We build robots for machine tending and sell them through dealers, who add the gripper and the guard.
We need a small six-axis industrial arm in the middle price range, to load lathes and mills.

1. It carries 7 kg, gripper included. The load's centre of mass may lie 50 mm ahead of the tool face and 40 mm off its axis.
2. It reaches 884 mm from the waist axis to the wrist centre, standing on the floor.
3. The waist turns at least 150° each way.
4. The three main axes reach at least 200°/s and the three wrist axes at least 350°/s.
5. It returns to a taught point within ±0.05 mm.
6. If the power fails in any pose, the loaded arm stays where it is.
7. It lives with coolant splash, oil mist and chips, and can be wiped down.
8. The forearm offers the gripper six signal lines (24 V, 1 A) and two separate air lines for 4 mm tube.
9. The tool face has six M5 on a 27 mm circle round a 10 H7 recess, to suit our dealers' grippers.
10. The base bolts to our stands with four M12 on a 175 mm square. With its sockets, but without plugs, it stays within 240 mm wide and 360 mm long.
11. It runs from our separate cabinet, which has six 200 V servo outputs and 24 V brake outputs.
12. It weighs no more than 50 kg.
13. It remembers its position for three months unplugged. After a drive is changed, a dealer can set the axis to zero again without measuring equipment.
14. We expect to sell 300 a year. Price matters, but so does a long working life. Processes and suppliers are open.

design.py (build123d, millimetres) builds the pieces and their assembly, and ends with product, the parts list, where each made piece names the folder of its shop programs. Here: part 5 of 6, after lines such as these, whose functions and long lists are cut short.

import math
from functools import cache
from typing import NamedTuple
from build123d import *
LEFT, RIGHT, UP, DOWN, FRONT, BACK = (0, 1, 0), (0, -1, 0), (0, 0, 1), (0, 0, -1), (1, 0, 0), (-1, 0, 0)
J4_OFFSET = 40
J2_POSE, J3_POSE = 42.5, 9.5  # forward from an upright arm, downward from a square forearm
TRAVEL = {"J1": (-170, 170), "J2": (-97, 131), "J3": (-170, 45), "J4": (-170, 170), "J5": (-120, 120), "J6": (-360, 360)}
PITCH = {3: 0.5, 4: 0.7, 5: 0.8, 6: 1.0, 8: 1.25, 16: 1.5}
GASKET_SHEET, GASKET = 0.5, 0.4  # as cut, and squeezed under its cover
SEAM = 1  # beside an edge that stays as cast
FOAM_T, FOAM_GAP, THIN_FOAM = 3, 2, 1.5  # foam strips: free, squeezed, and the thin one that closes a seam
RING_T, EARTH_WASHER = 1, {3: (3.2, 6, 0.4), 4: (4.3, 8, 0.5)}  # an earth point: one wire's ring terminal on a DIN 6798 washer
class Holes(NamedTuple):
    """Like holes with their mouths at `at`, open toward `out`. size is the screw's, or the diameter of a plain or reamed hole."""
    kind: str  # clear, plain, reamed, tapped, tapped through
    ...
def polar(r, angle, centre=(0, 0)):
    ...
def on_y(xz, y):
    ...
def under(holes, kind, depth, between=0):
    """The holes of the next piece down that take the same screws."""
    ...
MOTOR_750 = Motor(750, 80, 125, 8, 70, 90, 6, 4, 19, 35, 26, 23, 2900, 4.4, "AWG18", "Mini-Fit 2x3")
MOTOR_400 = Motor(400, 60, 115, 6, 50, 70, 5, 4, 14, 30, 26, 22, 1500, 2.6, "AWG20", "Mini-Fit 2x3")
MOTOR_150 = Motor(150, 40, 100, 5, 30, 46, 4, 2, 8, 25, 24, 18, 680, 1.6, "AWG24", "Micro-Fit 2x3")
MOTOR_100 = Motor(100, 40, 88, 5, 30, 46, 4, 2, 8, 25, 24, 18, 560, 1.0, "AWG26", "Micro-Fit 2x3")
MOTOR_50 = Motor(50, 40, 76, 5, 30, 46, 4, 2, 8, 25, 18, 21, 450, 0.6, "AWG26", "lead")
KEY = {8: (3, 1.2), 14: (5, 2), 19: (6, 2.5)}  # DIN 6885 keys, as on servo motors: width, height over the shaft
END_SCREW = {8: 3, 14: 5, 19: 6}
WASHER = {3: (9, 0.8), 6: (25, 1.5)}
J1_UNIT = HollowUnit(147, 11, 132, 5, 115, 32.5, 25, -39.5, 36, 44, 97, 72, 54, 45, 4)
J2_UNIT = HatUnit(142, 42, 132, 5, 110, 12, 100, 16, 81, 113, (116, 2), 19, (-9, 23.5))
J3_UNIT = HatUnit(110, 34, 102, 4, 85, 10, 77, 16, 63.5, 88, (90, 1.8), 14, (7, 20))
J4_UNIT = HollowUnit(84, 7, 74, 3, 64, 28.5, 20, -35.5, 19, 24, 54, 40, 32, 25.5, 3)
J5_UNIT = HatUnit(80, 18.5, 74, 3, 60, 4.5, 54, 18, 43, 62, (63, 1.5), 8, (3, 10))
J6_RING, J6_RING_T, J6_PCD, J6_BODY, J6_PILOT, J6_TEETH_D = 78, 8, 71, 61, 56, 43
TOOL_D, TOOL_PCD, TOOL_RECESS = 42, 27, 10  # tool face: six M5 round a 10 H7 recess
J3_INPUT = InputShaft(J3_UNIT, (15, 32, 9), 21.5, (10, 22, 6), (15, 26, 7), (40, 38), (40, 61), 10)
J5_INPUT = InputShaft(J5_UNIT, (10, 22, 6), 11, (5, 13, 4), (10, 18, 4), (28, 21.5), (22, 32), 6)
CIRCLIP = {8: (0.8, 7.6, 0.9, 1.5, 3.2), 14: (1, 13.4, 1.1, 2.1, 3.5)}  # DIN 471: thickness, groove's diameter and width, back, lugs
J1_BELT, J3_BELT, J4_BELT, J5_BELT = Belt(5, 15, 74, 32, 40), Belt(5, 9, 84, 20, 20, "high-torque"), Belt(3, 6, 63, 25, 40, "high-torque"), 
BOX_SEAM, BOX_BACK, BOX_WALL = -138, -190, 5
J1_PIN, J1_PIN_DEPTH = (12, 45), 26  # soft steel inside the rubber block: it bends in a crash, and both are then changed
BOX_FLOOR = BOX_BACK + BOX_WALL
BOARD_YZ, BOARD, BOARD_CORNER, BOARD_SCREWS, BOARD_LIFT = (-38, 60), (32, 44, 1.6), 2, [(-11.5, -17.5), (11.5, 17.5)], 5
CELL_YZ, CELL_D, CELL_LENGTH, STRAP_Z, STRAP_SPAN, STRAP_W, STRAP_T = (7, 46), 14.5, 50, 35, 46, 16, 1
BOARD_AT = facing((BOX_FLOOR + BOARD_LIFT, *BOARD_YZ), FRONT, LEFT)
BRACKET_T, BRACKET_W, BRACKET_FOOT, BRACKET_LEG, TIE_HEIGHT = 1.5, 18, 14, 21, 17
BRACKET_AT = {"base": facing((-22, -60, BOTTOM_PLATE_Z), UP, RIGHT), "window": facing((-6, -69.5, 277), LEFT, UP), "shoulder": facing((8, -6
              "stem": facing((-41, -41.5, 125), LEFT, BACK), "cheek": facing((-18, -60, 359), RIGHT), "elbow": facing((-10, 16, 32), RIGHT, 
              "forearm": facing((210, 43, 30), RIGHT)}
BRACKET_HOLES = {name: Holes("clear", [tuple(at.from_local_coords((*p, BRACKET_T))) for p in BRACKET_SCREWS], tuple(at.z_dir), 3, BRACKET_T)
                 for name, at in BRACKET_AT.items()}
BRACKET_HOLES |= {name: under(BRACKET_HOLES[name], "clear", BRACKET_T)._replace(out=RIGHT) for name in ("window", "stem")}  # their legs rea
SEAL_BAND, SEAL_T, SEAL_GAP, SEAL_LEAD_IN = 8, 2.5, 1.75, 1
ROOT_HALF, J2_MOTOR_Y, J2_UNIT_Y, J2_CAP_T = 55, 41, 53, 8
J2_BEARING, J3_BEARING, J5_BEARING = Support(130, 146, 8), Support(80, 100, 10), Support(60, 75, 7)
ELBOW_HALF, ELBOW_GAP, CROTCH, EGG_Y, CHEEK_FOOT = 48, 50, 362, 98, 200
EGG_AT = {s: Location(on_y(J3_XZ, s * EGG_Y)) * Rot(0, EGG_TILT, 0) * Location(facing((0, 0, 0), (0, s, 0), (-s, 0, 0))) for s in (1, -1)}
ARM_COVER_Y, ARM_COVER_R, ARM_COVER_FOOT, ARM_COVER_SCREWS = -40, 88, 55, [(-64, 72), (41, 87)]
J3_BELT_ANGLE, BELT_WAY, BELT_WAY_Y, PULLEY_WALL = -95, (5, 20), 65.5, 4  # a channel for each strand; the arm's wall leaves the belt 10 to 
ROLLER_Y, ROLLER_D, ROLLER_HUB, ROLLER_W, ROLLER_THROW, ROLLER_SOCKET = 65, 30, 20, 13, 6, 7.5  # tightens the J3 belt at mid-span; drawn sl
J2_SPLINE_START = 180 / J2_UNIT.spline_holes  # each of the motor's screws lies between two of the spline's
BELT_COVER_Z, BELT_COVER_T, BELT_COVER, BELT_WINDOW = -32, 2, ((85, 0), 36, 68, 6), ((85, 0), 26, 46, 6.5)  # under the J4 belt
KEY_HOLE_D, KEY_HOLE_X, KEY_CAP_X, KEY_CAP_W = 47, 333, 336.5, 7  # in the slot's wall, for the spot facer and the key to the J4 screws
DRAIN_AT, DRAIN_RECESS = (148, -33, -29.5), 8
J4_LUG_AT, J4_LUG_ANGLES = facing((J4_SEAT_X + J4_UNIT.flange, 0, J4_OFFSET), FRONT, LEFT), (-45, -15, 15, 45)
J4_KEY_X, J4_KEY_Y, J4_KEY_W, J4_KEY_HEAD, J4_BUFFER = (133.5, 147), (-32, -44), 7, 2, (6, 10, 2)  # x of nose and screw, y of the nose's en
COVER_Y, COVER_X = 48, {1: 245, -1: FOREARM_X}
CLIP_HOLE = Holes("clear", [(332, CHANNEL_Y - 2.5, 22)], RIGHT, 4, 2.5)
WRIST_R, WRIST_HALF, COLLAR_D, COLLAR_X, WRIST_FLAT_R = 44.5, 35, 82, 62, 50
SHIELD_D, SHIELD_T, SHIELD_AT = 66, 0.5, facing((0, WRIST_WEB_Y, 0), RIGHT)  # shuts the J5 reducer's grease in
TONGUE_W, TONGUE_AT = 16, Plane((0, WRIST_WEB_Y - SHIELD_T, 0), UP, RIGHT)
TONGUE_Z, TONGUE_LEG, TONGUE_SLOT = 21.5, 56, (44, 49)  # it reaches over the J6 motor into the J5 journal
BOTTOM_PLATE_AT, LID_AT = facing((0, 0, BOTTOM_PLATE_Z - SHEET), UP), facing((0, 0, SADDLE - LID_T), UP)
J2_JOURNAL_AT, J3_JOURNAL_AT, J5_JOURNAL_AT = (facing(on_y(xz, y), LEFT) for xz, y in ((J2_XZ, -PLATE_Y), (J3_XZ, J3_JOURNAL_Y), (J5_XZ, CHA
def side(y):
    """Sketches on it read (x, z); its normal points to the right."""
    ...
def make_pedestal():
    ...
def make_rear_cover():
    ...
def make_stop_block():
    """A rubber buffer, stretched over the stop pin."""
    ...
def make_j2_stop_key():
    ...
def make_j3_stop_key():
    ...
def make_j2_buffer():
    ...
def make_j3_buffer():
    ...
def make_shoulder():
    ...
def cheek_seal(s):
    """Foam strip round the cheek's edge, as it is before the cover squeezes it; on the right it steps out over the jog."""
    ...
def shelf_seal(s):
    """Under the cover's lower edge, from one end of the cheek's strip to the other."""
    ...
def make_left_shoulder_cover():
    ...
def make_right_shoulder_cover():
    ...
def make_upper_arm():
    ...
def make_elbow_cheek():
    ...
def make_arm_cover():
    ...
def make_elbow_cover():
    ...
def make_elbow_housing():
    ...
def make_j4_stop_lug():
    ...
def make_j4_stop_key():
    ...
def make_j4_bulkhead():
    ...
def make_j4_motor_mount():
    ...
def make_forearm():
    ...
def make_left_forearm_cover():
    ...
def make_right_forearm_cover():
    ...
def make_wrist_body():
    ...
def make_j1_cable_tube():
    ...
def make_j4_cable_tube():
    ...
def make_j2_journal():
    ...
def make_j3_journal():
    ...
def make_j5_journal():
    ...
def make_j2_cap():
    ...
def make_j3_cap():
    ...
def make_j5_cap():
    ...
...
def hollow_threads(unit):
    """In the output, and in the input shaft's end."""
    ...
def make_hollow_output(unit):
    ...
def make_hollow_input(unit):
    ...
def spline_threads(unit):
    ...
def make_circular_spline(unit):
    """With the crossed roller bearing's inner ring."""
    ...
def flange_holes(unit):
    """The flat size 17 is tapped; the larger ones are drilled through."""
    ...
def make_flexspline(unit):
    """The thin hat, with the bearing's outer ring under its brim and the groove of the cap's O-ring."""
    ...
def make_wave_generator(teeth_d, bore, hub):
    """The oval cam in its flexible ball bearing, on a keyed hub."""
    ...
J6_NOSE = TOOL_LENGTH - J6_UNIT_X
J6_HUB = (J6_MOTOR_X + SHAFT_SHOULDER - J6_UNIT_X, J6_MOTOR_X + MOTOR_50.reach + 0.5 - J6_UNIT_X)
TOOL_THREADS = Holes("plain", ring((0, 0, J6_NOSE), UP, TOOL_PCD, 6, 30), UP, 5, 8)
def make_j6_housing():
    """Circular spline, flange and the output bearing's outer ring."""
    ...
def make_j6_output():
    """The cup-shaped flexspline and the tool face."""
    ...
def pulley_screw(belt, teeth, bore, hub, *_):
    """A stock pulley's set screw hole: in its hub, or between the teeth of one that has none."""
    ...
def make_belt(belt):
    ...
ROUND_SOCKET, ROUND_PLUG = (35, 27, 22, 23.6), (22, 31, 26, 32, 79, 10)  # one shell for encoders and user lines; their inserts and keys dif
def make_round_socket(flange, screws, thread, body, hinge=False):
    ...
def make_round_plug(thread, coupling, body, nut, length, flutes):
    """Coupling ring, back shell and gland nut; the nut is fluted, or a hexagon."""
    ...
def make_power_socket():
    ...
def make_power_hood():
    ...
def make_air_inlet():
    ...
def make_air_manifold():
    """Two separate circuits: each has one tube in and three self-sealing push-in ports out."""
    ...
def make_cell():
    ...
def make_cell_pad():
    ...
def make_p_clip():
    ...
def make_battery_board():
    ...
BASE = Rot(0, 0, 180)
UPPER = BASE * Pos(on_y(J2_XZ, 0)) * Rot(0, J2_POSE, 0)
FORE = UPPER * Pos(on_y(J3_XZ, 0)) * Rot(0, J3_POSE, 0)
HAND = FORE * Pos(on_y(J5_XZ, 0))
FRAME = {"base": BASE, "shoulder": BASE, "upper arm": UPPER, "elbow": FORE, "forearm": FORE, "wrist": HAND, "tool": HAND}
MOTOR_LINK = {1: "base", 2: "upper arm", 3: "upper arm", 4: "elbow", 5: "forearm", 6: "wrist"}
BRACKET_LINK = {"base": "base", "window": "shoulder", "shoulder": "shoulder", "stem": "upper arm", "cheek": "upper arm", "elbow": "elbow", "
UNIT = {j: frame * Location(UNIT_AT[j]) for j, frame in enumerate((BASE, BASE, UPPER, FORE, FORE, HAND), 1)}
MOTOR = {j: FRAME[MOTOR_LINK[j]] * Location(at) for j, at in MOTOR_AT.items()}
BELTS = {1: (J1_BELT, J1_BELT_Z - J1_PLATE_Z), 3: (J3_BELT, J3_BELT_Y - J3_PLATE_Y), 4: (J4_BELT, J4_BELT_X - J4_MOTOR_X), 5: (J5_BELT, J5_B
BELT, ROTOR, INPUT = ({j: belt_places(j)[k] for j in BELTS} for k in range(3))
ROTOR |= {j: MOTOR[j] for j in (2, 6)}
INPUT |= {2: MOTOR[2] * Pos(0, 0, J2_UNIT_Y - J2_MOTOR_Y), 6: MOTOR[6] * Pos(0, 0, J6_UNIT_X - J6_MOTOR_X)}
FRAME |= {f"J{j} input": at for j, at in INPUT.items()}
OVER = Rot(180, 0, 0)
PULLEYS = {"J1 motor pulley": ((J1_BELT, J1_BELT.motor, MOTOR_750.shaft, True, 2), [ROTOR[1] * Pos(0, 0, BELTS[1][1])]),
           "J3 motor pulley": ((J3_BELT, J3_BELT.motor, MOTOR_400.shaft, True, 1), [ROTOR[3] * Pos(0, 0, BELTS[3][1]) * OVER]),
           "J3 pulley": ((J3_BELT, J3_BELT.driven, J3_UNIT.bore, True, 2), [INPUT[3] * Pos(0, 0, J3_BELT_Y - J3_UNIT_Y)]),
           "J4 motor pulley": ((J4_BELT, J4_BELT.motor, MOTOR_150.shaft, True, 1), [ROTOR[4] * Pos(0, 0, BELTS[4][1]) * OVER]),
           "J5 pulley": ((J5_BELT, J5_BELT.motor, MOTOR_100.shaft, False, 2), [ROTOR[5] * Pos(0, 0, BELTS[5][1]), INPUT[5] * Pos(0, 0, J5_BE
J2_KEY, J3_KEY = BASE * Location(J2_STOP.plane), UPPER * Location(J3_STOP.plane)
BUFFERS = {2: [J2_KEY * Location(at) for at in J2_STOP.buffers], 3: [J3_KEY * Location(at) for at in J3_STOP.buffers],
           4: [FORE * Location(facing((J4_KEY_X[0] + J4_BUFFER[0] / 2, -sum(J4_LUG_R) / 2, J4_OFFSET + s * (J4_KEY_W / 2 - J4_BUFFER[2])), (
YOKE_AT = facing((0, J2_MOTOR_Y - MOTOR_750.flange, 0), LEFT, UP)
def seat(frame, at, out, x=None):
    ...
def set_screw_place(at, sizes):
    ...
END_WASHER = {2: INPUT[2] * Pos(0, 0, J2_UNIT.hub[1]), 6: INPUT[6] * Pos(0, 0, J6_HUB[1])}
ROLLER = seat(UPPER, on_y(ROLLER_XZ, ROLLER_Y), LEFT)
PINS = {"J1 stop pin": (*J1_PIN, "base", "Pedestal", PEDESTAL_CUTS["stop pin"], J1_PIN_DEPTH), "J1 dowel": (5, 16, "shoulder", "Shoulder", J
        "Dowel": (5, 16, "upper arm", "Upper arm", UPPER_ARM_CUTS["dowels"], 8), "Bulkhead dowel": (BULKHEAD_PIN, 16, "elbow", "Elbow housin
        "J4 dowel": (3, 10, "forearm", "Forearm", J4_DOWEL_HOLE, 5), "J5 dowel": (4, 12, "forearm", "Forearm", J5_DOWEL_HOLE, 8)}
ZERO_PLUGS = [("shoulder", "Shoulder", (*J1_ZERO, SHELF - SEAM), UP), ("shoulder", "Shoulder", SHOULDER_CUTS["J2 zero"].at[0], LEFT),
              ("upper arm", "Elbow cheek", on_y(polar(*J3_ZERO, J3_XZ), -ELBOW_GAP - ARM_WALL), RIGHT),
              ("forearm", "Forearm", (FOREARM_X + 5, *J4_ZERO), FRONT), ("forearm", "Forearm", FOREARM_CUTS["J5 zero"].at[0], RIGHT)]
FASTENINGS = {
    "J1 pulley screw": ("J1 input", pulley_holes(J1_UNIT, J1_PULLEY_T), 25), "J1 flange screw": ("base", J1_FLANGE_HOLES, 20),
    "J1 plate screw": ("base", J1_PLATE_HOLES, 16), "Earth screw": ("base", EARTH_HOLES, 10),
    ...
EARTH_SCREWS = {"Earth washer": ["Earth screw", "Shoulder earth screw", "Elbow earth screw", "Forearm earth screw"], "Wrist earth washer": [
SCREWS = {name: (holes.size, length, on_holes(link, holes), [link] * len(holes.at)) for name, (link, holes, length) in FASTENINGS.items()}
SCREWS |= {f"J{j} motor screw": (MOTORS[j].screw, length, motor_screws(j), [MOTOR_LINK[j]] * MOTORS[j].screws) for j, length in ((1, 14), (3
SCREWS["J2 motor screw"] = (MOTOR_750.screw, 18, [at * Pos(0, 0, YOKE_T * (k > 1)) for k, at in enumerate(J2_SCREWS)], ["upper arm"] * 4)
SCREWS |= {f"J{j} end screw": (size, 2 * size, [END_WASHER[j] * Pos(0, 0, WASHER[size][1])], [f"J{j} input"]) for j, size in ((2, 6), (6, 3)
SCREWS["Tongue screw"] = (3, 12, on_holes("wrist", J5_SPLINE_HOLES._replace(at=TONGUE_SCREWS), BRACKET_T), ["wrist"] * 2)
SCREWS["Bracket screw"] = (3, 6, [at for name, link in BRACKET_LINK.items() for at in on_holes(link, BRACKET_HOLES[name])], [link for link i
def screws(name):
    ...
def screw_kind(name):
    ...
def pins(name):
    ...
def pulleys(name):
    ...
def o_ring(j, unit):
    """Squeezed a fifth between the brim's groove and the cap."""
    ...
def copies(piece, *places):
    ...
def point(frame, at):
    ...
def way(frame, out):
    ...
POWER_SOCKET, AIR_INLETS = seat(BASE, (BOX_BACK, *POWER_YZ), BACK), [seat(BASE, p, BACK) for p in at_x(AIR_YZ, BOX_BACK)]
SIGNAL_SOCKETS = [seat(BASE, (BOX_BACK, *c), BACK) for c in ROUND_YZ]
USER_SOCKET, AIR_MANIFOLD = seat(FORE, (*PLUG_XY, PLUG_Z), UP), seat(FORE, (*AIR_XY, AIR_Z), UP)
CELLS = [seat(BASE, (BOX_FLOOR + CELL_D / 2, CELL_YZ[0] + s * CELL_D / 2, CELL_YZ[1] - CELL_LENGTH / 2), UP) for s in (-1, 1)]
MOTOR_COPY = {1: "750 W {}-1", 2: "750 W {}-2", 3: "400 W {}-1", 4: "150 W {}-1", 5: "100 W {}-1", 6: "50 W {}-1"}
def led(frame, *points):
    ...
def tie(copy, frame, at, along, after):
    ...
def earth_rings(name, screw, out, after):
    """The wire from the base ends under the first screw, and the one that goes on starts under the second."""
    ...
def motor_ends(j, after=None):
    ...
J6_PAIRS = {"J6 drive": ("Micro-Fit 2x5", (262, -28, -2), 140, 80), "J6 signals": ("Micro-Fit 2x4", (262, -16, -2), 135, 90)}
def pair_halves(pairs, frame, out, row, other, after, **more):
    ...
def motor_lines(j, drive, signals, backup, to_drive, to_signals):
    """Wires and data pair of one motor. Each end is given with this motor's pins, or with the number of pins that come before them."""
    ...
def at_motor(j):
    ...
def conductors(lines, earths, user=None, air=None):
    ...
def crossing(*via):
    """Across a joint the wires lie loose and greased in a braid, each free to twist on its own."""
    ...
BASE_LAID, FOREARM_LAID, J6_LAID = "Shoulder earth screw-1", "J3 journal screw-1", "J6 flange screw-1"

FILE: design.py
def j6_leads():
    ends = {**pair_halves(J6_PAIRS, FORE, FRONT, UP, "Forearm", J6_LAID, body="forearm"), **motor_ends(6, J6_LAID),
            **earth_rings("wrist earth", "Wrist earth screw", (2, -2, 1), "Wrist earth screw-1")}  # this ring is bent up past the encoder
    holds = {"clip": {"by": "P-clip-1", "at": point(P_CLIP, (10, 0, 4)), "along": way(P_CLIP, LEFT)},
             "tongue": tie("Wrist tongue-1", HAND * Location(TONGUE_AT), (TONGUE_Z - 4, 0, TONGUE_LEG - 4), LEFT, J6_LAID)}
    coil = [on_y(polar(17, 60 * k - 90), 2.4 * k - 52) for k in range(9)]  # a turn and a half about J5, which opens and closes as the wrist swings
    runs = [*([name, length, *led(FORE, (290, -44, 6), (314, -47, 22)), "clip"] for name, (*_, length) in J6_PAIRS.items()),
            crossing("clip", 238, *led(FORE, (370, -50, 27)), *led(HAND, *coil), "tongue"),
            ["tongue", 50, *led(HAND, (-9, -28, 13), (-3, -25, 6), (8, -25, 7)), "m6"], ["tongue", 30, *led(HAND, (-14, -28, 12)), "e6"],
            ["tongue", 60, *led(HAND, (-13, -27, 19), (-18, -12, 22)), "wrist earth in"]]
    lines = [motor_lines(6, ("J6 drive", 0), ("J6 signals", 0), ("J6 signals", 5), *at_motor(6))]
    return {"name": "J6 leads", "after": J6_LAID, "ends": ends, "holds": holds, "runs": runs, **conductors(lines, [("J6 drive.7", "wrist earth in.1", "AWG20")])}


def cell_leads(k):
    cell = CELLS[k - 1]
    return {"name": f"Cell {k}", "after": "Strap screw-1",
            "ends": {"cell": {"on": f"Cell-{k}", "by": "lead", "at": point(cell, (0, 0, CELL_LENGTH)), "out": way(cell, UP)}, "plug": {"board": "Battery board-1", "ref": f"J{k}", "keyed": "numbered label; the cells are alike"}},
            "runs": [["cell", (45, 65)[k - 1], "plug"]], "wires": [[f"CELL{k}", "cell.1", "plug.1", "AWG26 red", 0.001], ["GND", "cell.2", "plug.2", "AWG26 black", 0.001]]}


P_CLIP = seat(FORE, under(CLIP_HOLE, "tapped", 0).at[0], RIGHT, UP)


# ================================================================ bill of pieces
BLUE = "#2a5cf0 paint"
# The foundry supplies the castings in temper T6
CASTINGS = ["Pedestal", "Rear cover", "Shoulder", "Left shoulder cover", "Right shoulder cover", "Upper arm", "Elbow cheek", "Arm cover", "Elbow cover",
            "Elbow housing", "Forearm", "Left forearm cover", "Right forearm cover", "Wrist body"]
MADE = [("aluminium A356", BLUE, CASTINGS), ("aluminium 6061-T6", BLUE, ["J4 bulkhead"]),
        ("aluminium 6061-T6", "aluminium", ["J2 cap", "J3 cap", "J2 journal", "J3 journal", "J5 journal", "J6 adapter", "J1 hollow pulley", "J4 hollow pulley", "J4 motor mount"]),
        ("steel C45", "blackened steel", ["J3 input shaft", "J5 input shaft", "J5 cap", "J2 stop key", "J3 stop key", "J4 stop key", "J4 stop lug"]),
        ("TPU", "black rubber", ["J2 buffer", "J3 buffer"]), ("acetal (POM)", "white plastic", ["J1 cable tube", "J4 cable tube"]),
        ("mild steel S235", "zinc steel", ["J1 motor plate", "J3 motor plate", "Small motor plate", "Harness yoke"]),
        ("steel DC01", "zinc steel", ["Tie bracket", "Wrist tongue", "Cell strap", "J5 grease shield"]), ("aluminium 5052-H32", BLUE, ["Bottom plate", "Saddle lid", "Belt cover"]),
        ("rubber NBR", "#1c3ca8 rubber", ["Rear gasket", "Lid gasket", "Elbow gasket", "Belt cover gasket", "Left forearm gasket", "Right forearm gasket"]),
        ("foam", "black rubber", ["Arm gasket"]), ("rubber NBR", "dark grey rubber", ["Stop block"]), ("FR4", "green", ["Battery board"])]
SPEC = {name: (material, finish) for material, finish, names in MADE for name in names}
RATIO = {1: 80, 2: 120, 3: 100, 4: 50, 5: 80, 6: 50}


def threads(*patterns, male=False, pitch=None):
    return [{"male": male, "d": h.size, "pitch": pitch or PITCH[h.size], "from": list(p), "to": list(Vector(p) - Vector(h.out) * h.depth)} for h in patterns for p in h.at]


def axial(d, z, depth):
    return Holes("plain", [(0, 0, z)], UP, d, depth)


def bought(name, material, finish, grams, tapped=None, **more):
    return {"bought": name, "material": material, "finish": finish, "grams": grams, **({"threads": tapped} if tapped else {}), **more}

def bill():
    pieces = {name: {"folder": name.lower().replace(" ", "_"), "material": material, "finish": finish} for name, (material, finish) in SPEC.items()}
    pieces |= {name: {"bought": f"{screw_kind(name)[0]} M{size}x{length}", "finish": "bright steel" if name == "J6 flange screw" else "grey steel"} for name, (size, length, *_) in SCREWS.items()}
    for m in (MOTOR_750, MOTOR_400, MOTOR_150, MOTOR_100, MOTOR_50):
        name, end = f"AC servo motor {m.watts} W 200 V 3000 rpm, {m.frame} frame, with 24 V brake, absolute encoder and shaft seal", END_SCREW[m.shaft]
        pieces |= {f"{m.watts} W stator": bought(name, "aluminium", "black paint", 0.55 * m.grams), f"{m.watts} W brake": bought(name, "steel", "grey steel", 0.22 * m.grams),
                   f"{m.watts} W encoder": bought(name, "PBT", "black plastic", 0.04 * m.grams),
                   f"{m.watts} W rotor": bought(name, "steel", "bright steel", 0.19 * m.grams, threads(axial(end, m.reach, 2.5 * end)))}
    for j, unit, size, rated, grams in ((1, J1_UNIT, 32, 118, (3060, 900, 400)), (4, J4_UNIT, "17, high torque", 21, (680, 200, 120))):
        name, (output, shaft) = f"strain wave reducer with output spigot and dowel hole, hollow unit {size}, {RATIO[j]} to 1, {rated} N m, bore {unit.bore}", hollow_threads(unit)
        pieces |= {f"J{j} reducer housing": bought(name, "alloy steel", "grey steel", grams[0]), f"J{j} reducer output": bought(name, "bearing steel", "bright steel", grams[1], threads(output)),
                   f"J{j} reducer input": bought(name, "alloy steel", "bright steel", grams[2], threads(shaft))}
    for j, unit, size, rated, grams in ((2, J2_UNIT, 32, 178, (1200, 1350, 420)), (3, J3_UNIT, 25, 87, (520, 600, 190)), (5, J5_UNIT, 17, 16, (140, 230, 50))):
        name = f"strain wave reducer, hat unit {size} with sealed crossed roller bearing, {RATIO[j]} to 1, {rated} N m"
        pieces |= {f"J{j} circular spline": bought(name, "alloy steel", "grey steel", grams[0], threads(spline_threads(unit))),
                   f"J{j} flexspline": bought(name, "alloy steel", "bright steel", grams[1], j == 5 and threads(flange_holes(unit))),
                   f"J{j} wave generator": bought(name, "bearing steel", "bright steel", grams[2]),
                   f"J{j} O-ring": {"bought": "ORING {}x{}".format(*unit.o_ring), "material": "rubber NBR"}}
    name = f"strain wave reducer, housed cup unit 17 with sealed crossed roller bearing, {RATIO[6]} to 1, 16 N m"
    pieces |= {"J6 reducer housing": bought(name, "alloy steel", "bright steel", 440), "J6 reducer output": bought(name, "alloy steel", "bright steel", 160, threads(TOOL_THREADS)),
               "J6 wave generator": bought(name, "bearing steel", "bright steel", 70), "J6 grease cap": bought("rubber sealing plug for a 10 mm bore, 4 long", "rubber NBR", "grey rubber", 0.5)}
    for j, (belt, _) in BELTS.items():
        length = belt.teeth * belt.pitch
        pieces[f"J{j} belt"] = bought(f"timing belt HTD {length}-{belt.pitch}M-{belt.width}, {belt.teeth} teeth, {belt.grade} grade", "rubber", "black rubber",
                                      round(length * belt.width * belt.pitch / 1400), flexible=True)
    for piece, ((belt, teeth, bore, hub, flanges), _) in PULLEYS.items():
        pieces[piece] = bought(f"timing pulley HTD {belt.pitch}M, {teeth} teeth, {belt.width} mm belt, bore {bore}, keyway, {('one flange', 'two flanges')[flanges - 1]}", "aluminium 6061", "aluminium",
                               round(belt.radius(teeth) ** 2 * (belt.width + 4) / 110), threads(pulley_screw(belt, teeth, bore, hub)))
    supports = [(f"J{j} bearing", "thin section bearing {} x {} x {}, radial, sealed, clearance C3".format(*sizes), grams) for j, sizes, grams in ((2, J2_BEARING, 170), (3, J3_BEARING, 150), (5, J5_BEARING, 62))]
    for piece, name, grams in (*supports, ("J3 input bearing", "BEARING 6002", 30), ("J3 tail bearing", "BEARING 6900", 10),  # open: they run in the reducer's grease
                               ("J5 input bearing", "BEARING 6900", 10), ("J5 tail bearing", "BEARING 695", 2.4)):
        pieces |= {f"{piece} {part} ring": bought(name, "bearing steel", "bright steel", grams * share) for part, share in (("inner", 0.35), ("outer", 0.65))}
    for j, shaft in ((3, J3_INPUT), (5, J5_INPUT)):
        d = shaft.unit.bore
        width = KEY[d][0]
        pieces |= {f"J{j} key": bought(f"parallel key DIN6885 A {width} x {width} x {shaft.key}, steel C45", "steel C45", "bright steel", round(width ** 2 * shaft.key / 140, 1)),
                   f"J{j} circlip": bought("shaft circlip DIN 471 {} x {}, groove {} x {}".format(d, *CIRCLIP[d]), "spring steel", "blackened steel", round(d ** 2 / 300, 1), flexible=True),
                   f"J{j} shaft seal": bought("rotary shaft seal {} x {} x {}, type A, fluoro rubber, for 6000 rpm".format(*shaft.seal), "rubber FKM", "black rubber", round(d ** 2 / 30, 1))}
    return pieces | {
        "Set screw": {"bought": "ISO4026 M4x5"}, "Drain plug": {"bought": "ISO4026 M4x5"},
        **{name: bought(f"hardened dowel pin {d} m6 x {length}, steel, ISO 8734", "bearing steel", "bright steel", round(d * d * length / 162, 1)) for name, (d, length, *_) in PINS.items()},
        "J1 stop pin": {"bought": "ISO2338 {}x{}".format(*J1_PIN)},
        "J4 buffer": bought("self-adhesive polyurethane strip {0} x {2}, 95 Shore A, cut to {1}".format(*J4_BUFFER), "TPU", "black rubber", 0.15),
        **{name: bought("serrated lock washer DIN 6798 A {} x {} x {}".format(*EARTH_WASHER[size]), "spring steel", "zinc steel", size ** 3 / 500) for name, size in zip(EARTH_SCREWS, (4, 3))},
        **{f"Tension {part}": bought(f"belt tension roller {ROLLER_D} x {ROLLER_W - 2} with sealed ball bearing, hub {ROLLER_THROW} eccentric, for M5", "steel", "bright steel", grams)
           for part, grams in (("roller", 32), ("hub", 30))},
        "Zero plug": bought("rubber blanking plug for a 3 mm hole", "rubber NBR", "black rubber", 0.1),
        "Key hole cap": bought(f"rubber sealing end cap {KEY_HOLE_D} x 7", "rubber NBR", "#2a5cf0 rubber", 15),
        **{f"End washer M{size}": bought("large washer M{} {} x {}".format(size, *WASHER[size]), "steel", "zinc steel", size - 2.5) for size in WASHER},
        "Power socket": bought("heavy-duty bulkhead housing size 10B with leading earth and crimp modules, 8 x 16 A at 400 V, 12 x 10 A at 250 V, 17 x 10 A at 160 V", "aluminium", "dark grey paint", 190),
        "Power hood": bought("heavy-duty hood size 10B with locking clip, crimp modules and gland", "aluminium", "dark grey paint", 290),
        "Signal socket": bought("round flange socket, 32 crimp contacts, key A", "PA6", "black plastic", 25, threads(axial(22, 15, 8), male=True, pitch=1.5)),
        "Signal plug": bought("round cable plug, 32 poles, key A", "PA6", "black plastic", 40, threads(axial(22, 15, 8), pitch=1.5)),
        "IO socket": bought("round flange socket, 9 crimp contacts, key B", "PA6", "black plastic", 22, threads(axial(22, 15, 8), male=True, pitch=1.5)),
        "IO plug": bought("round cable plug, 9 poles, key B", "PA6", "black plastic", 36, threads(axial(22, 15, 8), pitch=1.5)),
        "User socket": bought("small round flange socket, 9 crimp contacts", "PA6", "black plastic", 14, threads(axial(18, 15, 8), male=True, pitch=1.5)),
        "User plug": bought("small round cable plug, 9 poles", "PA6", "black plastic", 25, threads(axial(18, 15, 8), pitch=1.5)),
        "Air inlet": bought("push-in pneumatic bulkhead fitting M8, 4 mm tube, 10 bar", "brass", "black plastic", 12, threads(axial(8, 0, 12), male=True)),
        "Air manifold": bought("round push-in pneumatic manifold M16 x 1.5, two circuits of three self-sealing ports for 4 mm tube", "brass", "black plastic", 35, threads(axial(16, 0, 10), male=True)),
        "Cell": bought("ER14505 lithium thionyl chloride primary cell 3.6 V 2.4 Ah, in an insulating sleeve, with leads and plug", "steel", "blue plastic", 19),
        **{f"{hand} cheek seal": bought(f"self-adhesive closed-cell foam strip {SEAL_BAND} x {SEAL_T}, cut to {length}", "foam", "black rubber", 1.4) for hand, length in (("Left", 555), ("Right", 555))},
        **{name: bought(f"self-adhesive closed-cell foam strip 5 x {SEAL_T}, cut to {length}", "foam", "black rubber", 0.3) for name, length in (("Shelf seal", 175), ("Short shelf seal", 158))},
        "Cell pad": bought("self-adhesive EPDM foam strip 16 x 3", "foam", "black rubber", 0.2),
        "P-clip": bought("moulded nylon loop clamp for a 5 mm bundle, M4 hole", "PA6", "black plastic", 0.7)}


def order_of_assembly(every):
    """every(name) lists the copies of a piece."""
    def put(frame, out, travel, *names):
        return {"put": [c for n in names for c in (every(n) or [n])], "from": way(frame, out), "travel": travel}

    def drive(name, which=slice(None), room=5):
        _, length, places, _ = SCREWS[name]
        return put(places[which][0], UP, length + room, *every(name)[which])

    def group(name, *steps):
        return {"group": name, "steps": list(steps)}

    def start(*names):
        return {"put": list(names)}

    def motor(j):
        return [MOTOR_COPY[j].format(part) for part in ("stator", "brake", "encoder", "rotor")]

    def hat(j):
        return f"J{j} circular spline", f"J{j} flexspline", f"J{j} wave generator"

    def rings(name):
        return f"{name} inner ring-1", f"{name} outer ring-1"

    def pulley(j, name, k, screw):
        return [put(MOTOR[j], UP, 40, f"{name}-{k}"), put(PULLEYS[name][1][k - 1], LEFT, 20, f"Set screw-{screw}")]

    def belted_motor(j, plate_, *fitted):
        return group(f"J{j} motor", start(*motor(j)), put(MOTOR[j], UP, 40, plate_), drive(f"J{j} motor screw"), *pulley(j, *fitted))

    def hollow_unit(j):
        return group(f"J{j} reducer", start(*(f"J{j} reducer {part}-1" for part in ("housing", "output", "input"))),
                     put(UNIT[j], DOWN, 20, f"J{j} hollow pulley"), drive(f"J{j} pulley screw"))

    def belted_hat(j, screw, *more):
        return [group(f"J{j} shaft", start(f"J{j} input shaft-1"), put(UNIT[j], UP, 45, *rings(f"J{j} input bearing"))),
                group(f"J{j} reducer", start(f"J{j} cap-1"), put(UNIT[j], DOWN, 50, f"@J{j} shaft"), put(UNIT[j], UP, 35, f"J{j} shaft seal"), put(INPUT[j], FRONT, 10, f"J{j} key"),
                      put(UNIT[j], DOWN, 45, f"J{j} O-ring"), put(UNIT[j], DOWN, 45, *hat(j)), put(UNIT[j], DOWN, 20, f"J{j} circlip"), put(UNIT[j], DOWN, 15, *rings(f"J{j} tail bearing")),
                      *more, *pulley(j, f"J{j} pulley", len(PULLEYS[f"J{j} pulley"][1]), screw))]

    def zero_plug(j):
        link, _, _, out = ZERO_PLUGS[j - 1]
        return put(FRAME[link], out, 10, f"Zero plug-{j}")

    def belt(j):
        return {"put": [f"J{j} belt-1"], "in_place": "wound"}  # looped slack over both pulleys

    def earth(screw):
        (link, holes, _), washer = FASTENINGS[screw], next(name for name, under_ in EARTH_SCREWS.items() if screw in under_)
        first = len(holes.at) * EARTH_SCREWS[washer].index(screw)
        return [put(FRAME[link], holes.out, 10, *every(washer)[first:first + len(holes.at)]), drive(screw)]

    def stop_key(j, frame, out, travel, faces):
        return [group(f"J{j} stop", start(f"J{j} stop key-1"), *(put(at, UP, 20, copy) for at, copy in zip(faces, every(f"J{j} buffer")))),
                put(frame, out, travel, f"@J{j} stop"), drive(f"J{j} stop screw")]

    def bracket(name):
        k = list(BRACKET_LINK).index(name)
        return [put(FRAME[BRACKET_LINK[name]], BRACKET_HOLES[name].out, BRACKET_LEG, f"Tie bracket-{k + 1}"), drive("Bracket screw", slice(2 * k, 2 * k + 2))]

    return [
        start("Pedestal-1"), put(BASE, UP, 35, "J1 stop pin"), put(BASE, UP, 25, "Stop block"),
        hollow_unit(1), put(BASE, UP, 110, "@J1 reducer"), drive("J1 flange screw"),
        belted_motor(1, "J1 motor plate", "J1 motor pulley", 1, 1), put(BASE, BACK, 150, "@J1 motor"), belt(1), drive("J1 plate screw"),
        group("fork", start("Shoulder-1"), put(BASE, DOWN, 40, "J1 cable tube"), put(BASE, DOWN, 20, "J1 dowel")), put(BASE, UP, 110, "@fork"), drive("J1 output screw"),
        *bracket("window"), *bracket("shoulder"), *earth("Earth screw"), *earth("Shoulder earth screw"),
        # the base harness goes through J1 here, with the hatch open; ring terminals go under screws that are listed before them
        group("arm", start("Upper arm-1"), put(UPPER, RIGHT, 20, *rings("J2 bearing")), put(UPPER, RIGHT, 20, "Dowel")), put(UPPER, UP, 190, "@arm"),
        put(BASE, RIGHT, 40, "J2 journal"), put(BASE, LEFT, 60, *hat(2)), drive("J2 spline screw"),
        put(UPPER, RIGHT, 170, *motor(2)), put(UPPER, RIGHT, 130, "Harness yoke"), drive("J2 motor screw"),
        put(BASE, LEFT, 30, "End washer M6"), drive("J2 end screw"), put(BASE, LEFT, 15, "J2 O-ring"), put(BASE, LEFT, 20, "J2 cap"), drive("J2 cap screw"), drive("J2 journal screw"),
        *stop_key(2, BASE, LEFT, 80, BUFFERS[2]),
        *({"put": [copy], "path": [way(BASE, (0, 0, 5)), way(BASE, (170, 0, 5))]} for copy in ("Lid gasket-1", "Saddle lid-1")), drive("Lid screw", room=0.5),  # they slide in under the arm's root
        *belted_hat(3, 3), put(UPPER, RIGHT, 150, "@J3 reducer"), drive("J3 flange screw"),
        {"put": ["Tension hub-1", "Tension roller-1"], "path": [way(UPPER, (2 * ROLLER_THROW, y, 0)) for y in (0, 40)]}, drive("Roller screw"),  # it slides in under the cover's rim
        belted_motor(3, "J3 motor plate", "J3 motor pulley", 1, 2), put(UPPER, RIGHT, 150, "@J3 motor"), belt(3), drive("J3 plate screw"), *bracket("stem"),
        put(FORE, RIGHT, 120, "Elbow housing"), drive("J3 spline screw"), *bracket("elbow"),
        *earth("Elbow earth screw"), put(FORE, RIGHT, 20, *rings("J3 bearing")),
        group("cheek", start("Elbow cheek-1"), *bracket("cheek")), put(UPPER, RIGHT, 30, "@cheek"), drive("Cheek screw"),
        put(UPPER, RIGHT, 65, "J3 journal"), drive("J3 journal screw"), *stop_key(3, UPPER, RIGHT, 70, BUFFERS[3]),
        # the forearm harness is laid and tied here, with the elbow's front open; the J4 drive and the forearm are threaded onto its tail
        hollow_unit(4), group("J4 motor", start(*motor(4)), *pulley(4, "J4 motor pulley", 1, 4), put(MOTOR[4], UP, 40, "J4 motor mount"), drive("J4 motor screw")),
        group("J4 drive", start("J4 bulkhead-1"), put(FORE, FRONT, 60, "@J4 reducer"), drive("J4 flange screw"), put(FORE, FRONT, 25, "J4 stop lug"), drive("J4 lug screw"),
              put(FORE, BACK, 40, "@J4 motor"), belt(4), drive("J4 mount screw")),
        put(FORE, FRONT, 20, "Bulkhead dowel"), put(FORE, FRONT, 150, "@J4 drive"), drive("Bulkhead screw"),
        put(FORE, DOWN, 15, "Belt cover gasket"), put(FORE, DOWN, 15, "Belt cover"), drive("Belt cover screw"),
        group("forearm", start("Forearm-1"), put(FORE, BACK, 35, "J4 cable tube"), put(FORE, BACK, 30, "J4 dowel"), put(FORE, LEFT, 15, "J5 dowel"), put(FORE, DOWN, 10, "Drain plug")),
        put(FORE, FRONT, 90, "@forearm"), drive("J4 output screw", room=200), put(FORE, FRONT, 25, "Key hole cap"), *stop_key(4, FORE, RIGHT, 25, BUFFERS[4]),
        *bracket("forearm"), *earth("Forearm earth screw"),
        group("wrist", start("Wrist body-1"), put(HAND, RIGHT, 65, "J5 grease shield"), put(HAND, RIGHT, 15, *rings("J5 bearing")), *earth("Wrist earth screw")), put(FORE, FRONT, 110, "@wrist"),
        *belted_hat(5, 6, drive("J5 flange screw")), put(FORE, LEFT, 40, "@J5 reducer"), drive("J5 cap screw"), drive("J5 spline screw", room=70),
        {"put": ["Wrist tongue-1"], "path": [way(HAND, (0, -5, -6)), way(HAND, (0, -70, -6))]}, drive("Tongue screw", room=70),
        put(FORE, RIGHT, 30, "J5 journal"), drive("J5 journal screw"),
        belted_motor(5, "Small motor plate", "J5 pulley", 1, 5), put(FORE, LEFT, 120, "@J5 motor"), belt(5), drive("J5 plate screw"),
        put(FORE, RIGHT, 15, "P-clip"), drive("Clip screw"), put(FORE, UP, 25, "Air manifold"), put(FORE, UP, 25, "User socket"), drive("User socket screw"),
        group("J6 motor", start(*motor(6)), put(HAND, FRONT, 35, "J6 adapter"), drive("J6 motor screw")), put(HAND, FRONT, 100, "@J6 motor"),
        put(HAND, FRONT, 35, "J6 reducer housing", "J6 reducer output", "J6 wave generator"), drive("J6 flange screw"),
        put(HAND, FRONT, 25, "End washer M3"), drive("J6 end screw"), put(HAND, FRONT, 15, "J6 grease cap"),
        group("bottom", start("Bottom plate-1"), *bracket("base")), put(BASE, DOWN, 40, "@bottom"), drive("Bottom screw"),
        group("arm cover", start("Arm cover-1"), put(UPPER, LEFT, 10, "Arm gasket")), put(UPPER, RIGHT, 30, "@arm cover"), drive("Arm cover screw"),
        group("strap", start("Cell strap-1"), put(BASE, BACK, 20, "Cell pad")),
        group("rear cover", start("Rear cover-1"), put(BASE, BACK, 20, "Power socket", "Signal socket", "IO socket", "Air inlet"), drive("Power socket screw"), drive("Signal socket screw"),
              put(BASE, FRONT, 50, "Battery board"), drive("Board screw"), put(BASE, FRONT, 50, "Cell-1"), put(BASE, FRONT, 50, "Cell-2"),
              put(BASE, FRONT, 50, "@strap"), drive("Strap screw")),
        put(BASE, BACK, 20, "Rear gasket"), put(BASE, BACK, 45, "@rear cover"), drive("Rear cover screw"),
        *(zero_plug(j) for j in range(1, 6)), put(BASE, LEFT, 40, "Shelf seal"), put(BASE, RIGHT, 40, "Short shelf seal"),
        put(BASE, LEFT, 60, "Left cheek seal"), put(BASE, RIGHT, 60, "Right cheek seal"),
        *(step for k, (hand, out) in enumerate((("Left", LEFT), ("Right", RIGHT)), 1) for step in (
            put(BASE, out, 70, f"{hand} shoulder cover"), drive(f"{hand} shoulder screw"),
            put(UPPER, out, 20, f"Elbow gasket-{k}"), put(UPPER, out, 20, f"Elbow cover-{k}"), drive(f"{hand} elbow screw"),
            put(FORE, out, 20, f"{hand} forearm gasket"), put(FORE, out, 20, f"{hand} forearm cover"), drive(f"{hand} forearm screw"))),
        put(BASE, BACK, 25, "Signal plug", "IO plug", "Power hood"), put(FORE, UP, 20, "User plug")]


def bodies(every):
    """What moves as one. The J2 and J6 rotors turn with their wave generators."""
    members = {
        "base": [],
        "shoulder": ["Shoulder", "Left shoulder cover", "Right shoulder cover", "Left cheek seal", "Right cheek seal", "Shelf seal", "Short shelf seal", "Saddle lid", "Lid gasket", "J1 reducer output",
                     "J1 cable tube", "J2 flexspline", "J2 O-ring", "J2 cap", "J2 journal", "J2 bearing inner ring", "J2 stop key", "J2 buffer"],
        "upper arm": ["Upper arm", "Elbow cheek", "Arm cover", "Arm gasket", "Elbow cover", "Elbow gasket", "J2 circular spline", "J2 bearing outer ring", "J3 stop key", "J3 buffer", "Harness yoke",
                      "J3 motor plate", "J3 belt", "Tension hub", "J3 flexspline", "J3 O-ring", "J3 cap", "J3 shaft seal", "J3 input bearing outer ring", "J3 journal", "J3 bearing inner ring"],
        "elbow": ["Elbow housing", "J3 circular spline", "J3 bearing outer ring", "J3 tail bearing outer ring", "J4 bulkhead", "J4 reducer housing", "J4 motor mount", "J4 belt",
                  "J4 stop lug", "Belt cover", "Belt cover gasket"],
        "forearm": ["Forearm", "Left forearm cover", "Right forearm cover", "Left forearm gasket", "Right forearm gasket", "J4 reducer output", "J4 cable tube", "Small motor plate",
                    "J5 belt", "J5 flexspline", "J5 O-ring", "J5 cap", "J5 shaft seal", "J5 input bearing outer ring", "J5 journal", "J5 bearing inner ring", "P-clip",
                    "User socket", "User plug", "Air manifold", "Key hole cap", "Drain plug", "J4 stop key", "J4 buffer"],
        "wrist": ["Wrist body", "J5 grease shield", "Wrist tongue", "J5 circular spline", "J5 bearing outer ring", "J5 tail bearing outer ring", "J6 adapter", "J6 reducer housing"],
        "tool": ["J6 reducer output", "J6 grease cap"],
        "J1 input": ["J1 reducer input", "J1 hollow pulley"], "J1 rotor": ["J1 motor pulley", "Set screw-1"],
        "J2 input": ["J2 wave generator", "End washer M6"],
        "J3 input": ["J3 wave generator", "J3 input shaft", "J3 key", "J3 input bearing inner ring", "J3 tail bearing inner ring", "J3 circlip", "J3 pulley", "Set screw-3"],
        "J3 rotor": ["J3 motor pulley", "Set screw-2"], "J3 roller": ["Tension roller"],
        "J4 input": ["J4 reducer input", "J4 hollow pulley"], "J4 rotor": ["J4 motor pulley", "Set screw-4"],
        "J5 input": ["J5 wave generator", "J5 input shaft", "J5 key", "J5 input bearing inner ring", "J5 tail bearing inner ring", "J5 circlip", "J5 pulley-2", "Set screw-6"],
        "J5 rotor": ["J5 pulley-1", "Set screw-5"],
        "J6 input": ["J6 wave generator", "End washer M3"]}
    members = {body: [c for n in names for c in (every(n) or [n])] for body, names in members.items()}
    for name, (*_, links) in SCREWS.items():
        for copy, link in zip(every(name), links):
            members[link].append(copy)
    for copy, link in zip(every("Tie bracket"), BRACKET_LINK.values()):
        members[link].append(copy)
    for washer, names in EARTH_SCREWS.items():
        for copy, link in zip(every(washer), [link for name in names for link in SCREWS[name][3]]):
            members[link].append(copy)
    for name, (_, _, link, *_) in PINS.items():
        members[link] += every(name)
    for copy, (link, *_) in zip(every("Zero plug"), ZERO_PLUGS):
        members[link].append(copy)
    for j, copy in MOTOR_COPY.items():
        members[MOTOR_LINK[j]] += [copy.format(part) for part in ("stator", "brake", "encoder")]
        members[f"J{j} rotor" if j in BELTS else f"J{j} input"].append(copy.format("rotor"))
    return members


def mechanism():
    def hinge(name, on, moves, frame, **more):
        return {"name": name, "type": "hinge", "on": on, "moves": moves, "at": list(frame.position), "axis": list(Plane(frame).z_dir), **more}

    links, pose = list(FRAME)[:7], {2: J2_POSE, 3: J3_POSE}
    meshes = {1: ("J1 reducer input", "J1 reducer output"), 4: ("J4 reducer input", "J4 reducer output"), 6: ("J6 wave generator", "J6 reducer output"),
              **{j: (f"J{j} wave generator", f"J{j} circular spline") for j in (2, 3, 5)}}
    wheels = {1: ["J1 motor pulley-1", "J1 hollow pulley-1"], 3: ["J3 motor pulley-1", "J3 pulley-1"], 4: ["J4 motor pulley-1", "J4 hollow pulley-1"], 5: ["J5 pulley-1", "J5 pulley-2"]}
    # rated and peak N m, the lesser of motor x ratio x 0.7 and the reducer's rating; degrees a second
    # J4: (0.48 N m x 1.6 x 0.95 through the belt, less 0.25 for the unit's seals) x 50 x 0.85
    # J2: 4600 rpm at the wave generator, which allows 4800, and 715 W at rated torque
    ratings = {1: (118, 304, 300), 2: (178, 459, 230), 3: (87, 204, 330), 4: (20, 44, 450), 5: (16, 37, 440), 6: (5.5, 19, 600)}
    joints, couples, drives = [], [], []
    for j, (rated, peak, speed) in ratings.items():
        name, carrier = f"J{j}", MOTOR_LINK[j]
        joints += [hinge(name, links[j - 1], links[j], UNIT[j], range=[end - pose.get(j, 0) for end in TRAVEL[name]]), hinge(f"{name} input", carrier, f"{name} input", UNIT[j])]
        # J2, J3 and J5 hold the flexspline, so the link turns the same way as the input; J2's motor rides on the link that turns
        ratio = RATIO[j] if j == 2 else RATIO[j] + 1 if j in (3, 5) else -RATIO[j]
        couples.append({"follows": f"{name} input", "drive": name, "ratio": ratio, "between": [f"{piece}-1" for piece in meshes[j]], "unit": True})
        if j in BELTS:
            joints.append(hinge(f"{name} rotor", carrier, f"{name} rotor", MOTOR[j]))
            couples.append({"follows": f"{name} rotor", "drive": f"{name} input", "between": wheels[j], "belt": f"{name} belt-1"})
        drives.append({"joint": name, "by": [MOTOR_COPY[j].format(part) for part in ("stator", "rotor")], "rated": rated, "peak": peak, "speed": speed, "brake": True})
    joints.append(hinge("J3 roller", "upper arm", "J3 roller", ROLLER))
    couples.append({"follows": "J3 roller", "drive": "J3 input", "between": ["Tension roller-1", "J3 pulley-1"], "belt": "J3 belt-1", "crossed": True})  # it runs on the belt's back
    return {"joints": joints, "couples": couples, "drives": drives}


COUNTS = {name: len(places) for name, (_, _, places, _) in SCREWS.items()} | {"Tie bracket": len(BRACKET_AT), "Zero plug": len(ZERO_PLUGS), "Earth washer": 8} | dict.fromkeys(
    ["Elbow cover", "Elbow gasket", "Dowel", "Bulkhead dowel", "Air inlet", "J2 buffer", "J3 buffer", "J4 buffer", "J3 key", "J5 key"], 2)


def every_copy(name):
    """All copies of a piece; nothing for what already names a copy or a group."""
    return [] if name[0] == "@" or name.rpartition("-")[2].isdigit() else [f"{name}-{k + 1}" for k in range(COUNTS.get(name, 1))]


if __name__ == "__main__":
    j2_spline, j3_spline = UNIT[2] * Rot(0, 0, J2_POSE + J2_SPLINE_START), UNIT[3] * Rot(0, 0, J3_POSE)
    j2_bearing, j3_bearing, j5_bearing = seat(UPPER, (0, -ROOT_HALF, 0), LEFT), seat(FORE, (0, -ELBOW_HALF, 0), LEFT), seat(HAND, (0, -WRIST_HALF, 0), LEFT)
    (j3_race, j3_tail, j3_seal), (j5_race, j5_tail, j5_seal) = (
        [UNIT[j] * Pos(0, 0, z) for z in (shaft.bearing_z, shaft.tail_z, shaft.seal_z + shaft.seal[2])] for j, shaft in ((3, J3_INPUT), (5, J5_INPUT)))
    assembly = Compound(children=[
        BASE * make_pedestal(),  # Pedestal-1
        BASE * make_rear_cover(),  # Rear cover-1
        seat(BASE, (BOX_SEAM, 0, 0), BACK) * make_rear_gasket(),  # Rear gasket-1
        BASE * make_stop_block(),  # Stop block-1
        BASE * Location(BOTTOM_PLATE_AT) * make_bottom_plate(),  # Bottom plate-1
        BASE * make_shoulder(),  # Shoulder-1
        BASE * Location(LID_AT) * make_saddle_lid(),  # Saddle lid-1
        BASE * Location(LID_AT) * Pos(0, 0, -GASKET) * make_lid_gasket(),  # Lid gasket-1
        BASE * cheek_seal(1),  # Left cheek seal-1
        BASE * cheek_seal(-1),  # Right cheek seal-1
        BASE * shelf_seal(1),  # Shelf seal-1
        BASE * shelf_seal(-1),  # Short shelf seal-1
        BASE * make_left_shoulder_cover(),  # Left shoulder cover-1
        BASE * make_right_shoulder_cover(),  # Right shoulder cover-1
        UPPER * make_upper_arm(),  # Upper arm-1
        UPPER * make_elbow_cheek(),  # Elbow cheek-1
        UPPER * Location(side(ARM_COVER_Y - SEAM + THIN_FOAM)) * make_arm_gasket(),  # Arm gasket-1
        UPPER * make_arm_cover(),  # Arm cover-1
        *copies(make_elbow_gasket(), *(UPPER * at for at in EGG_AT.values())),  # Elbow gasket
        *copies(make_elbow_cover(), *(UPPER * at * Pos(0, 0, GASKET) for at in EGG_AT.values())),  # Elbow cover
        FORE * make_elbow_housing(),  # Elbow housing-1
        FORE * Pos(0, 0, BELT_COVER_Z - GASKET_SHEET) * make_belt_cover_gasket(),  # Belt cover gasket-1
        FORE * Pos(0, 0, BELT_COVER_Z - GASKET - BELT_COVER_T) * make_belt_cover(),  # Belt cover-1
        FORE * make_j4_bulkhead(),  # J4 bulkhead-1
        FORE * make_forearm(),  # Forearm-1
        FORE * make_left_forearm_cover(),  # Left forearm cover-1
        FORE * make_right_forearm_cover(),  # Right forearm cover-1
        FORE * Location(side(COVER_Y + GASKET_SHEET)) * make_left_forearm_gasket(),  # Left forearm gasket-1
        FORE * Location(side(-COVER_Y)) * make_right_forearm_gasket(),  # Right forearm gasket-1
        HAND * make_wrist_body(),  # Wrist body-1
        seat(FORE, (KEY_CAP_X + KEY_CAP_W, 0, J4_OFFSET), FRONT) * make_plug(KEY_HOLE_D, KEY_CAP_W, 0.3),  # Key hole cap-1
        seat(FORE, DRAIN_AT, DOWN) * Pos(0, 0, 0.5) * make_set_screw(4, 5),  # Drain plug-1
        *copies(make_zero_plug(), *(seat(FRAME[link], at, out) for link, _, at, out in ZERO_PLUGS)),  # Zero plug
        J2_KEY * make_j2_stop_key(),  # J2 stop key-1
        J3_KEY * make_j3_stop_key(),  # J3 stop key-1
        FORE * Location(side(0)) * make_j4_stop_key(),  # J4 stop key-1
        FORE * Location(J4_LUG_AT) * make_j4_stop_lug(),  # J4 stop lug-1
        *copies(make_j2_buffer(), *BUFFERS[2]),  # J2 buffer
        *copies(make_j3_buffer(), *BUFFERS[3]),  # J3 buffer
        *copies(make_j4_buffer(), *BUFFERS[4]),  # J4 buffer
        *pins("J1 stop pin"),  # J1 stop pin
        *pins("J1 dowel"),  # J1 dowel
        *pins("Dowel"),  # Dowel
        *pins("Bulkhead dowel"),  # Bulkhead dowel
        *pins("J4 dowel"),  # J4 dowel
        *pins("J5 dowel"),  # J5 dowel

        *copies(make_motor_stator(MOTOR_750), MOTOR[1], MOTOR[2]),  # 750 W stator
        *copies(make_motor_brake(MOTOR_750), MOTOR[1], MOTOR[2]),  # 750 W brake

        *copies(make_motor_encoder(MOTOR_750), MOTOR[1], MOTOR[2]),  # 750 W encoder
        *copies(make_motor_rotor(MOTOR_750), ROTOR[1], ROTOR[2]),  # 750 W rotor
        MOTOR[3] * make_motor_stator(MOTOR_400),  # 400 W stator-1
        MOTOR[3] * make_motor_brake(MOTOR_400),  # 400 W brake-1
        MOTOR[3] * make_motor_encoder(MOTOR_400),  # 400 W encoder-1
        ROTOR[3] * make_motor_rotor(MOTOR_400),  # 400 W rotor-1
        MOTOR[4] * make_motor_stator(MOTOR_150),  # 150 W stator-1
        MOTOR[4] * make_motor_brake(MOTOR_150),  # 150 W brake-1
        MOTOR[4] * make_motor_encoder(MOTOR_150),  # 150 W encoder-1
        ROTOR[4] * make_motor_rotor(MOTOR_150),  # 150 W rotor-1
        MOTOR[5] * make_motor_stator(MOTOR_100),  # 100 W stator-1
        MOTOR[5] * make_motor_brake(MOTOR_100),  # 100 W brake-1
        MOTOR[5] * make_motor_encoder(MOTOR_100),  # 100 W encoder-1
        ROTOR[5] * make_motor_rotor(MOTOR_100),  # 100 W rotor-1
        MOTOR[6] * make_motor_stator(MOTOR_50),  # 50 W stator-1
        MOTOR[6] * make_motor_brake(MOTOR_50),  # 50 W brake-1
        MOTOR[6] * make_motor_encoder(MOTOR_50),  # 50 W encoder-1
        ROTOR[6] * make_motor_rotor(MOTOR_50),  # 50 W rotor-1

        UNIT[1] * make_hollow_housing(J1_UNIT),  # J1 reducer housing-1
        UNIT[1] * make_hollow_output(J1_UNIT),  # J1 reducer output-1
        INPUT[1] * make_hollow_input(J1_UNIT),  # J1 reducer input-1
        INPUT[1] * make_j1_hollow_pulley(),  # J1 hollow pulley-1
        UNIT[1] * make_j1_cable_tube(),  # J1 cable tube-1
        MOTOR[1] * make_j1_motor_plate(),  # J1 motor plate-1
        *pulleys("J1 motor pulley"),  # J1 motor pulley
        BELT[1] * make_belt(J1_BELT),  # J1 belt-1

        j2_spline * make_circular_spline(J2_UNIT),  # J2 circular spline-1
        UNIT[2] * make_flexspline(J2_UNIT),  # J2 flexspline-1
        INPUT[2] * make_wave_generator(J2_UNIT.teeth_d, J2_UNIT.bore, J2_UNIT.hub),  # J2 wave generator-1
        o_ring(2, J2_UNIT),  # J2 O-ring-1
        UNIT[2] * make_j2_cap(),  # J2 cap-1
        BASE * Location(J2_JOURNAL_AT) * make_j2_journal(),  # J2 journal-1
        j2_bearing * make_inner_ring(*J2_BEARING),  # J2 bearing inner ring-1
        j2_bearing * make_outer_ring(*J2_BEARING),  # J2 bearing outer ring-1
        END_WASHER[2] * make_washer(6.4, *WASHER[6]),  # End washer M6-1
        UPPER * Location(YOKE_AT) * make_harness_yoke(),  # Harness yoke-1

        j3_spline * make_circular_spline(J3_UNIT),  # J3 circular spline-1
        UNIT[3] * Rot(0, 0, 15 - J3_BELT_ANGLE) * make_flexspline(J3_UNIT),  # J3 flexspline-1
        INPUT[3] * make_wave_generator(J3_UNIT.teeth_d, J3_UNIT.bore, J3_UNIT.hub),  # J3 wave generator-1
        o_ring(3, J3_UNIT),  # J3 O-ring-1
        UNIT[3] * make_j3_cap(),  # J3 cap-1
        INPUT[3] * make_j3_input_shaft(),  # J3 input shaft-1
        *copies(make_key(J3_INPUT), *(INPUT[3] * Location(at) for at in key_places(J3_INPUT))),  # J3 key
        j3_race * make_inner_ring(*J3_INPUT.bearing),  # J3 input bearing inner ring-1
        j3_race * make_outer_ring(*J3_INPUT.bearing),  # J3 input bearing outer ring-1
        j3_tail * make_inner_ring(*J3_INPUT.tail),  # J3 tail bearing inner ring-1
        j3_tail * make_outer_ring(*J3_INPUT.tail),  # J3 tail bearing outer ring-1
        j3_seal * OVER * make_shaft_seal(*J3_INPUT.seal),  # J3 shaft seal-1
        INPUT[3] * Pos(0, 0, J3_UNIT.hub[0]) * OVER * make_circlip(J3_UNIT.bore),  # J3 circlip-1
        ROLLER * make_roller_hub(),  # Tension hub-1
        ROLLER * make_roller(),  # Tension roller-1
        UPPER * Location(J3_JOURNAL_AT) * make_j3_journal(),  # J3 journal-1
        MOTOR[3] * make_j3_motor_plate(),  # J3 motor plate-1
        *pulleys("J3 motor pulley"),  # J3 motor pulley
        *pulleys("J3 pulley"),  # J3 pulley
        BELT[3] * make_belt(J3_BELT),  # J3 belt-1
        j3_bearing * make_inner_ring(*J3_BEARING),  # J3 bearing inner ring-1
        j3_bearing * make_outer_ring(*J3_BEARING),  # J3 bearing outer ring-1

        UNIT[4] * Rot(0, 0, J4_LUG_ANGLES[0]) * make_hollow_housing(J4_UNIT),  # J4 reducer housing-1
        UNIT[4] * make_hollow_output(J4_UNIT),  # J4 reducer output-1
        INPUT[4] * make_hollow_input(J4_UNIT),  # J4 reducer input-1
        INPUT[4] * make_j4_hollow_pulley(),  # J4 hollow pulley-1
        UNIT[4] * make_j4_cable_tube(),  # J4 cable tube-1
        FORE * make_j4_motor_mount(),  # J4 motor mount-1
        *pulleys("J4 motor pulley"),  # J4 motor pulley
        BELT[4] * make_belt(J4_BELT),  # J4 belt-1

        UNIT[5] * make_circular_spline(J5_UNIT),  # J5 circular spline-1
        UNIT[5] * make_flexspline(J5_UNIT),  # J5 flexspline-1
        INPUT[5] * make_wave_generator(J5_UNIT.teeth_d, J5_UNIT.bore, J5_UNIT.hub),  # J5 wave generator-1
        o_ring(5, J5_UNIT),  # J5 O-ring-1
        UNIT[5] * make_j5_cap(),  # J5 cap-1
        INPUT[5] * make_j5_input_shaft(),  # J5 input shaft-1
        *copies(make_key(J5_INPUT), *(INPUT[5] * Location(at) for at in key_places(J5_INPUT))),  # J5 key
        j5_race * make_inner_ring(*J5_INPUT.bearing),  # J5 input bearing inner ring-1
        j5_race * make_outer_ring(*J5_INPUT.bearing),  # J5 input bearing outer ring-1
        j5_tail * make_inner_ring(*J5_INPUT.tail),  # J5 tail bearing inner ring-1
        j5_tail * make_outer_ring(*J5_INPUT.tail),  # J5 tail bearing outer ring-1
        j5_seal * OVER * make_shaft_seal(*J5_INPUT.seal),  # J5 shaft seal-1
        INPUT[5] * Pos(0, 0, J5_UNIT.hub[0]) * OVER * make_circlip(J5_UNIT.bore),  # J5 circlip-1
        MOTOR[5] * make_small_motor_plate(),  # Small motor plate-1
        *pulleys("J5 pulley"),  # J5 pulley
        BELT[5] * make_belt(J5_BELT),  # J5 belt-1
        HAND * Location(SHIELD_AT) * make_j5_grease_shield(),  # J5 grease shield-1
        HAND * Location(TONGUE_AT) * make_wrist_tongue(),  # Wrist tongue-1
        FORE * Location(J5_JOURNAL_AT) * make_j5_journal(),  # J5 journal-1
        j5_bearing * make_inner_ring(*J5_BEARING),  # J5 bearing inner ring-1
        j5_bearing * make_outer_ring(*J5_BEARING),  # J5 bearing outer ring-1

        MOTOR[6] * make_j6_adapter(),  # J6 adapter-1
        UNIT[6] * make_j6_housing(),  # J6 reducer housing-1
        UNIT[6] * make_j6_output(),  # J6 reducer output-1
        INPUT[6] * make_wave_generator(J6_TEETH_D, MOTOR_50.shaft, J6_HUB),  # J6 wave generator-1
        END_WASHER[6] * make_washer(3.2, *WASHER[3]),  # End washer M3-1
        UNIT[6] * Pos(0, 0, J6_NOSE - 6) * make_plug(TOOL_RECESS, 4, 1.2),  # J6 grease cap-1

        POWER_SOCKET * make_power_socket(),  # Power socket-1
        POWER_SOCKET * make_power_hood(),  # Power hood-1
        SIGNAL_SOCKETS[0] * make_round_socket(*ROUND_SOCKET),  # Signal socket-1
        SIGNAL_SOCKETS[1] * make_round_socket(*ROUND_SOCKET),  # IO socket-1
        SIGNAL_SOCKETS[0] * make_round_plug(*ROUND_PLUG),  # Signal plug-1
        SIGNAL_SOCKETS[1] * make_round_plug(*ROUND_PLUG),  # IO plug-1
        USER_SOCKET * make_round_socket(27, 21, 18, 16.6, hinge=True),  # User socket-1
        USER_SOCKET * make_round_plug(18, 28, 22, 26, 68, 0),  # User plug-1
        *copies(make_air_inlet(), *AIR_INLETS),  # Air inlet
        AIR_MANIFOLD * make_air_manifold(),  # Air manifold-1
        BASE * Location(BOARD_AT) * make_battery_board(),  # Battery board-1
        *copies(make_cell(), *CELLS),  # Cell
        seat(BASE, (BOX_FLOOR + BOARD_LIFT, CELL_YZ[0], STRAP_Z), FRONT, LEFT) * make_cell_strap(),  # Cell strap-1
        seat(BASE, (BOX_FLOOR + CELL_D + FOAM_GAP, CELL_YZ[0], STRAP_Z), BACK, LEFT) * make_cell_pad(),  # Cell pad-1
        *copies(make_tie_bracket(), *(FRAME[link] * Location(BRACKET_AT[name]) for name, link in BRACKET_LINK.items())),  # Tie bracket
        P_CLIP * make_p_clip(),  # P-clip-1

        *copies(make_set_screw(4, 5), *(set_screw_place(at, sizes) for sizes, places in PULLEYS.values() for at in places)),  # Set screw
        *screws("J1 pulley screw"),  # J1 pulley screw
        *screws("J1 flange screw"),  # J1 flange screw
        *screws("J1 plate screw"),  # J1 plate screw
        *screws("Earth screw"),  # Earth screw
        *screws("Bottom screw"),  # Bottom screw
        *screws("Rear cover screw"),  # Rear cover screw
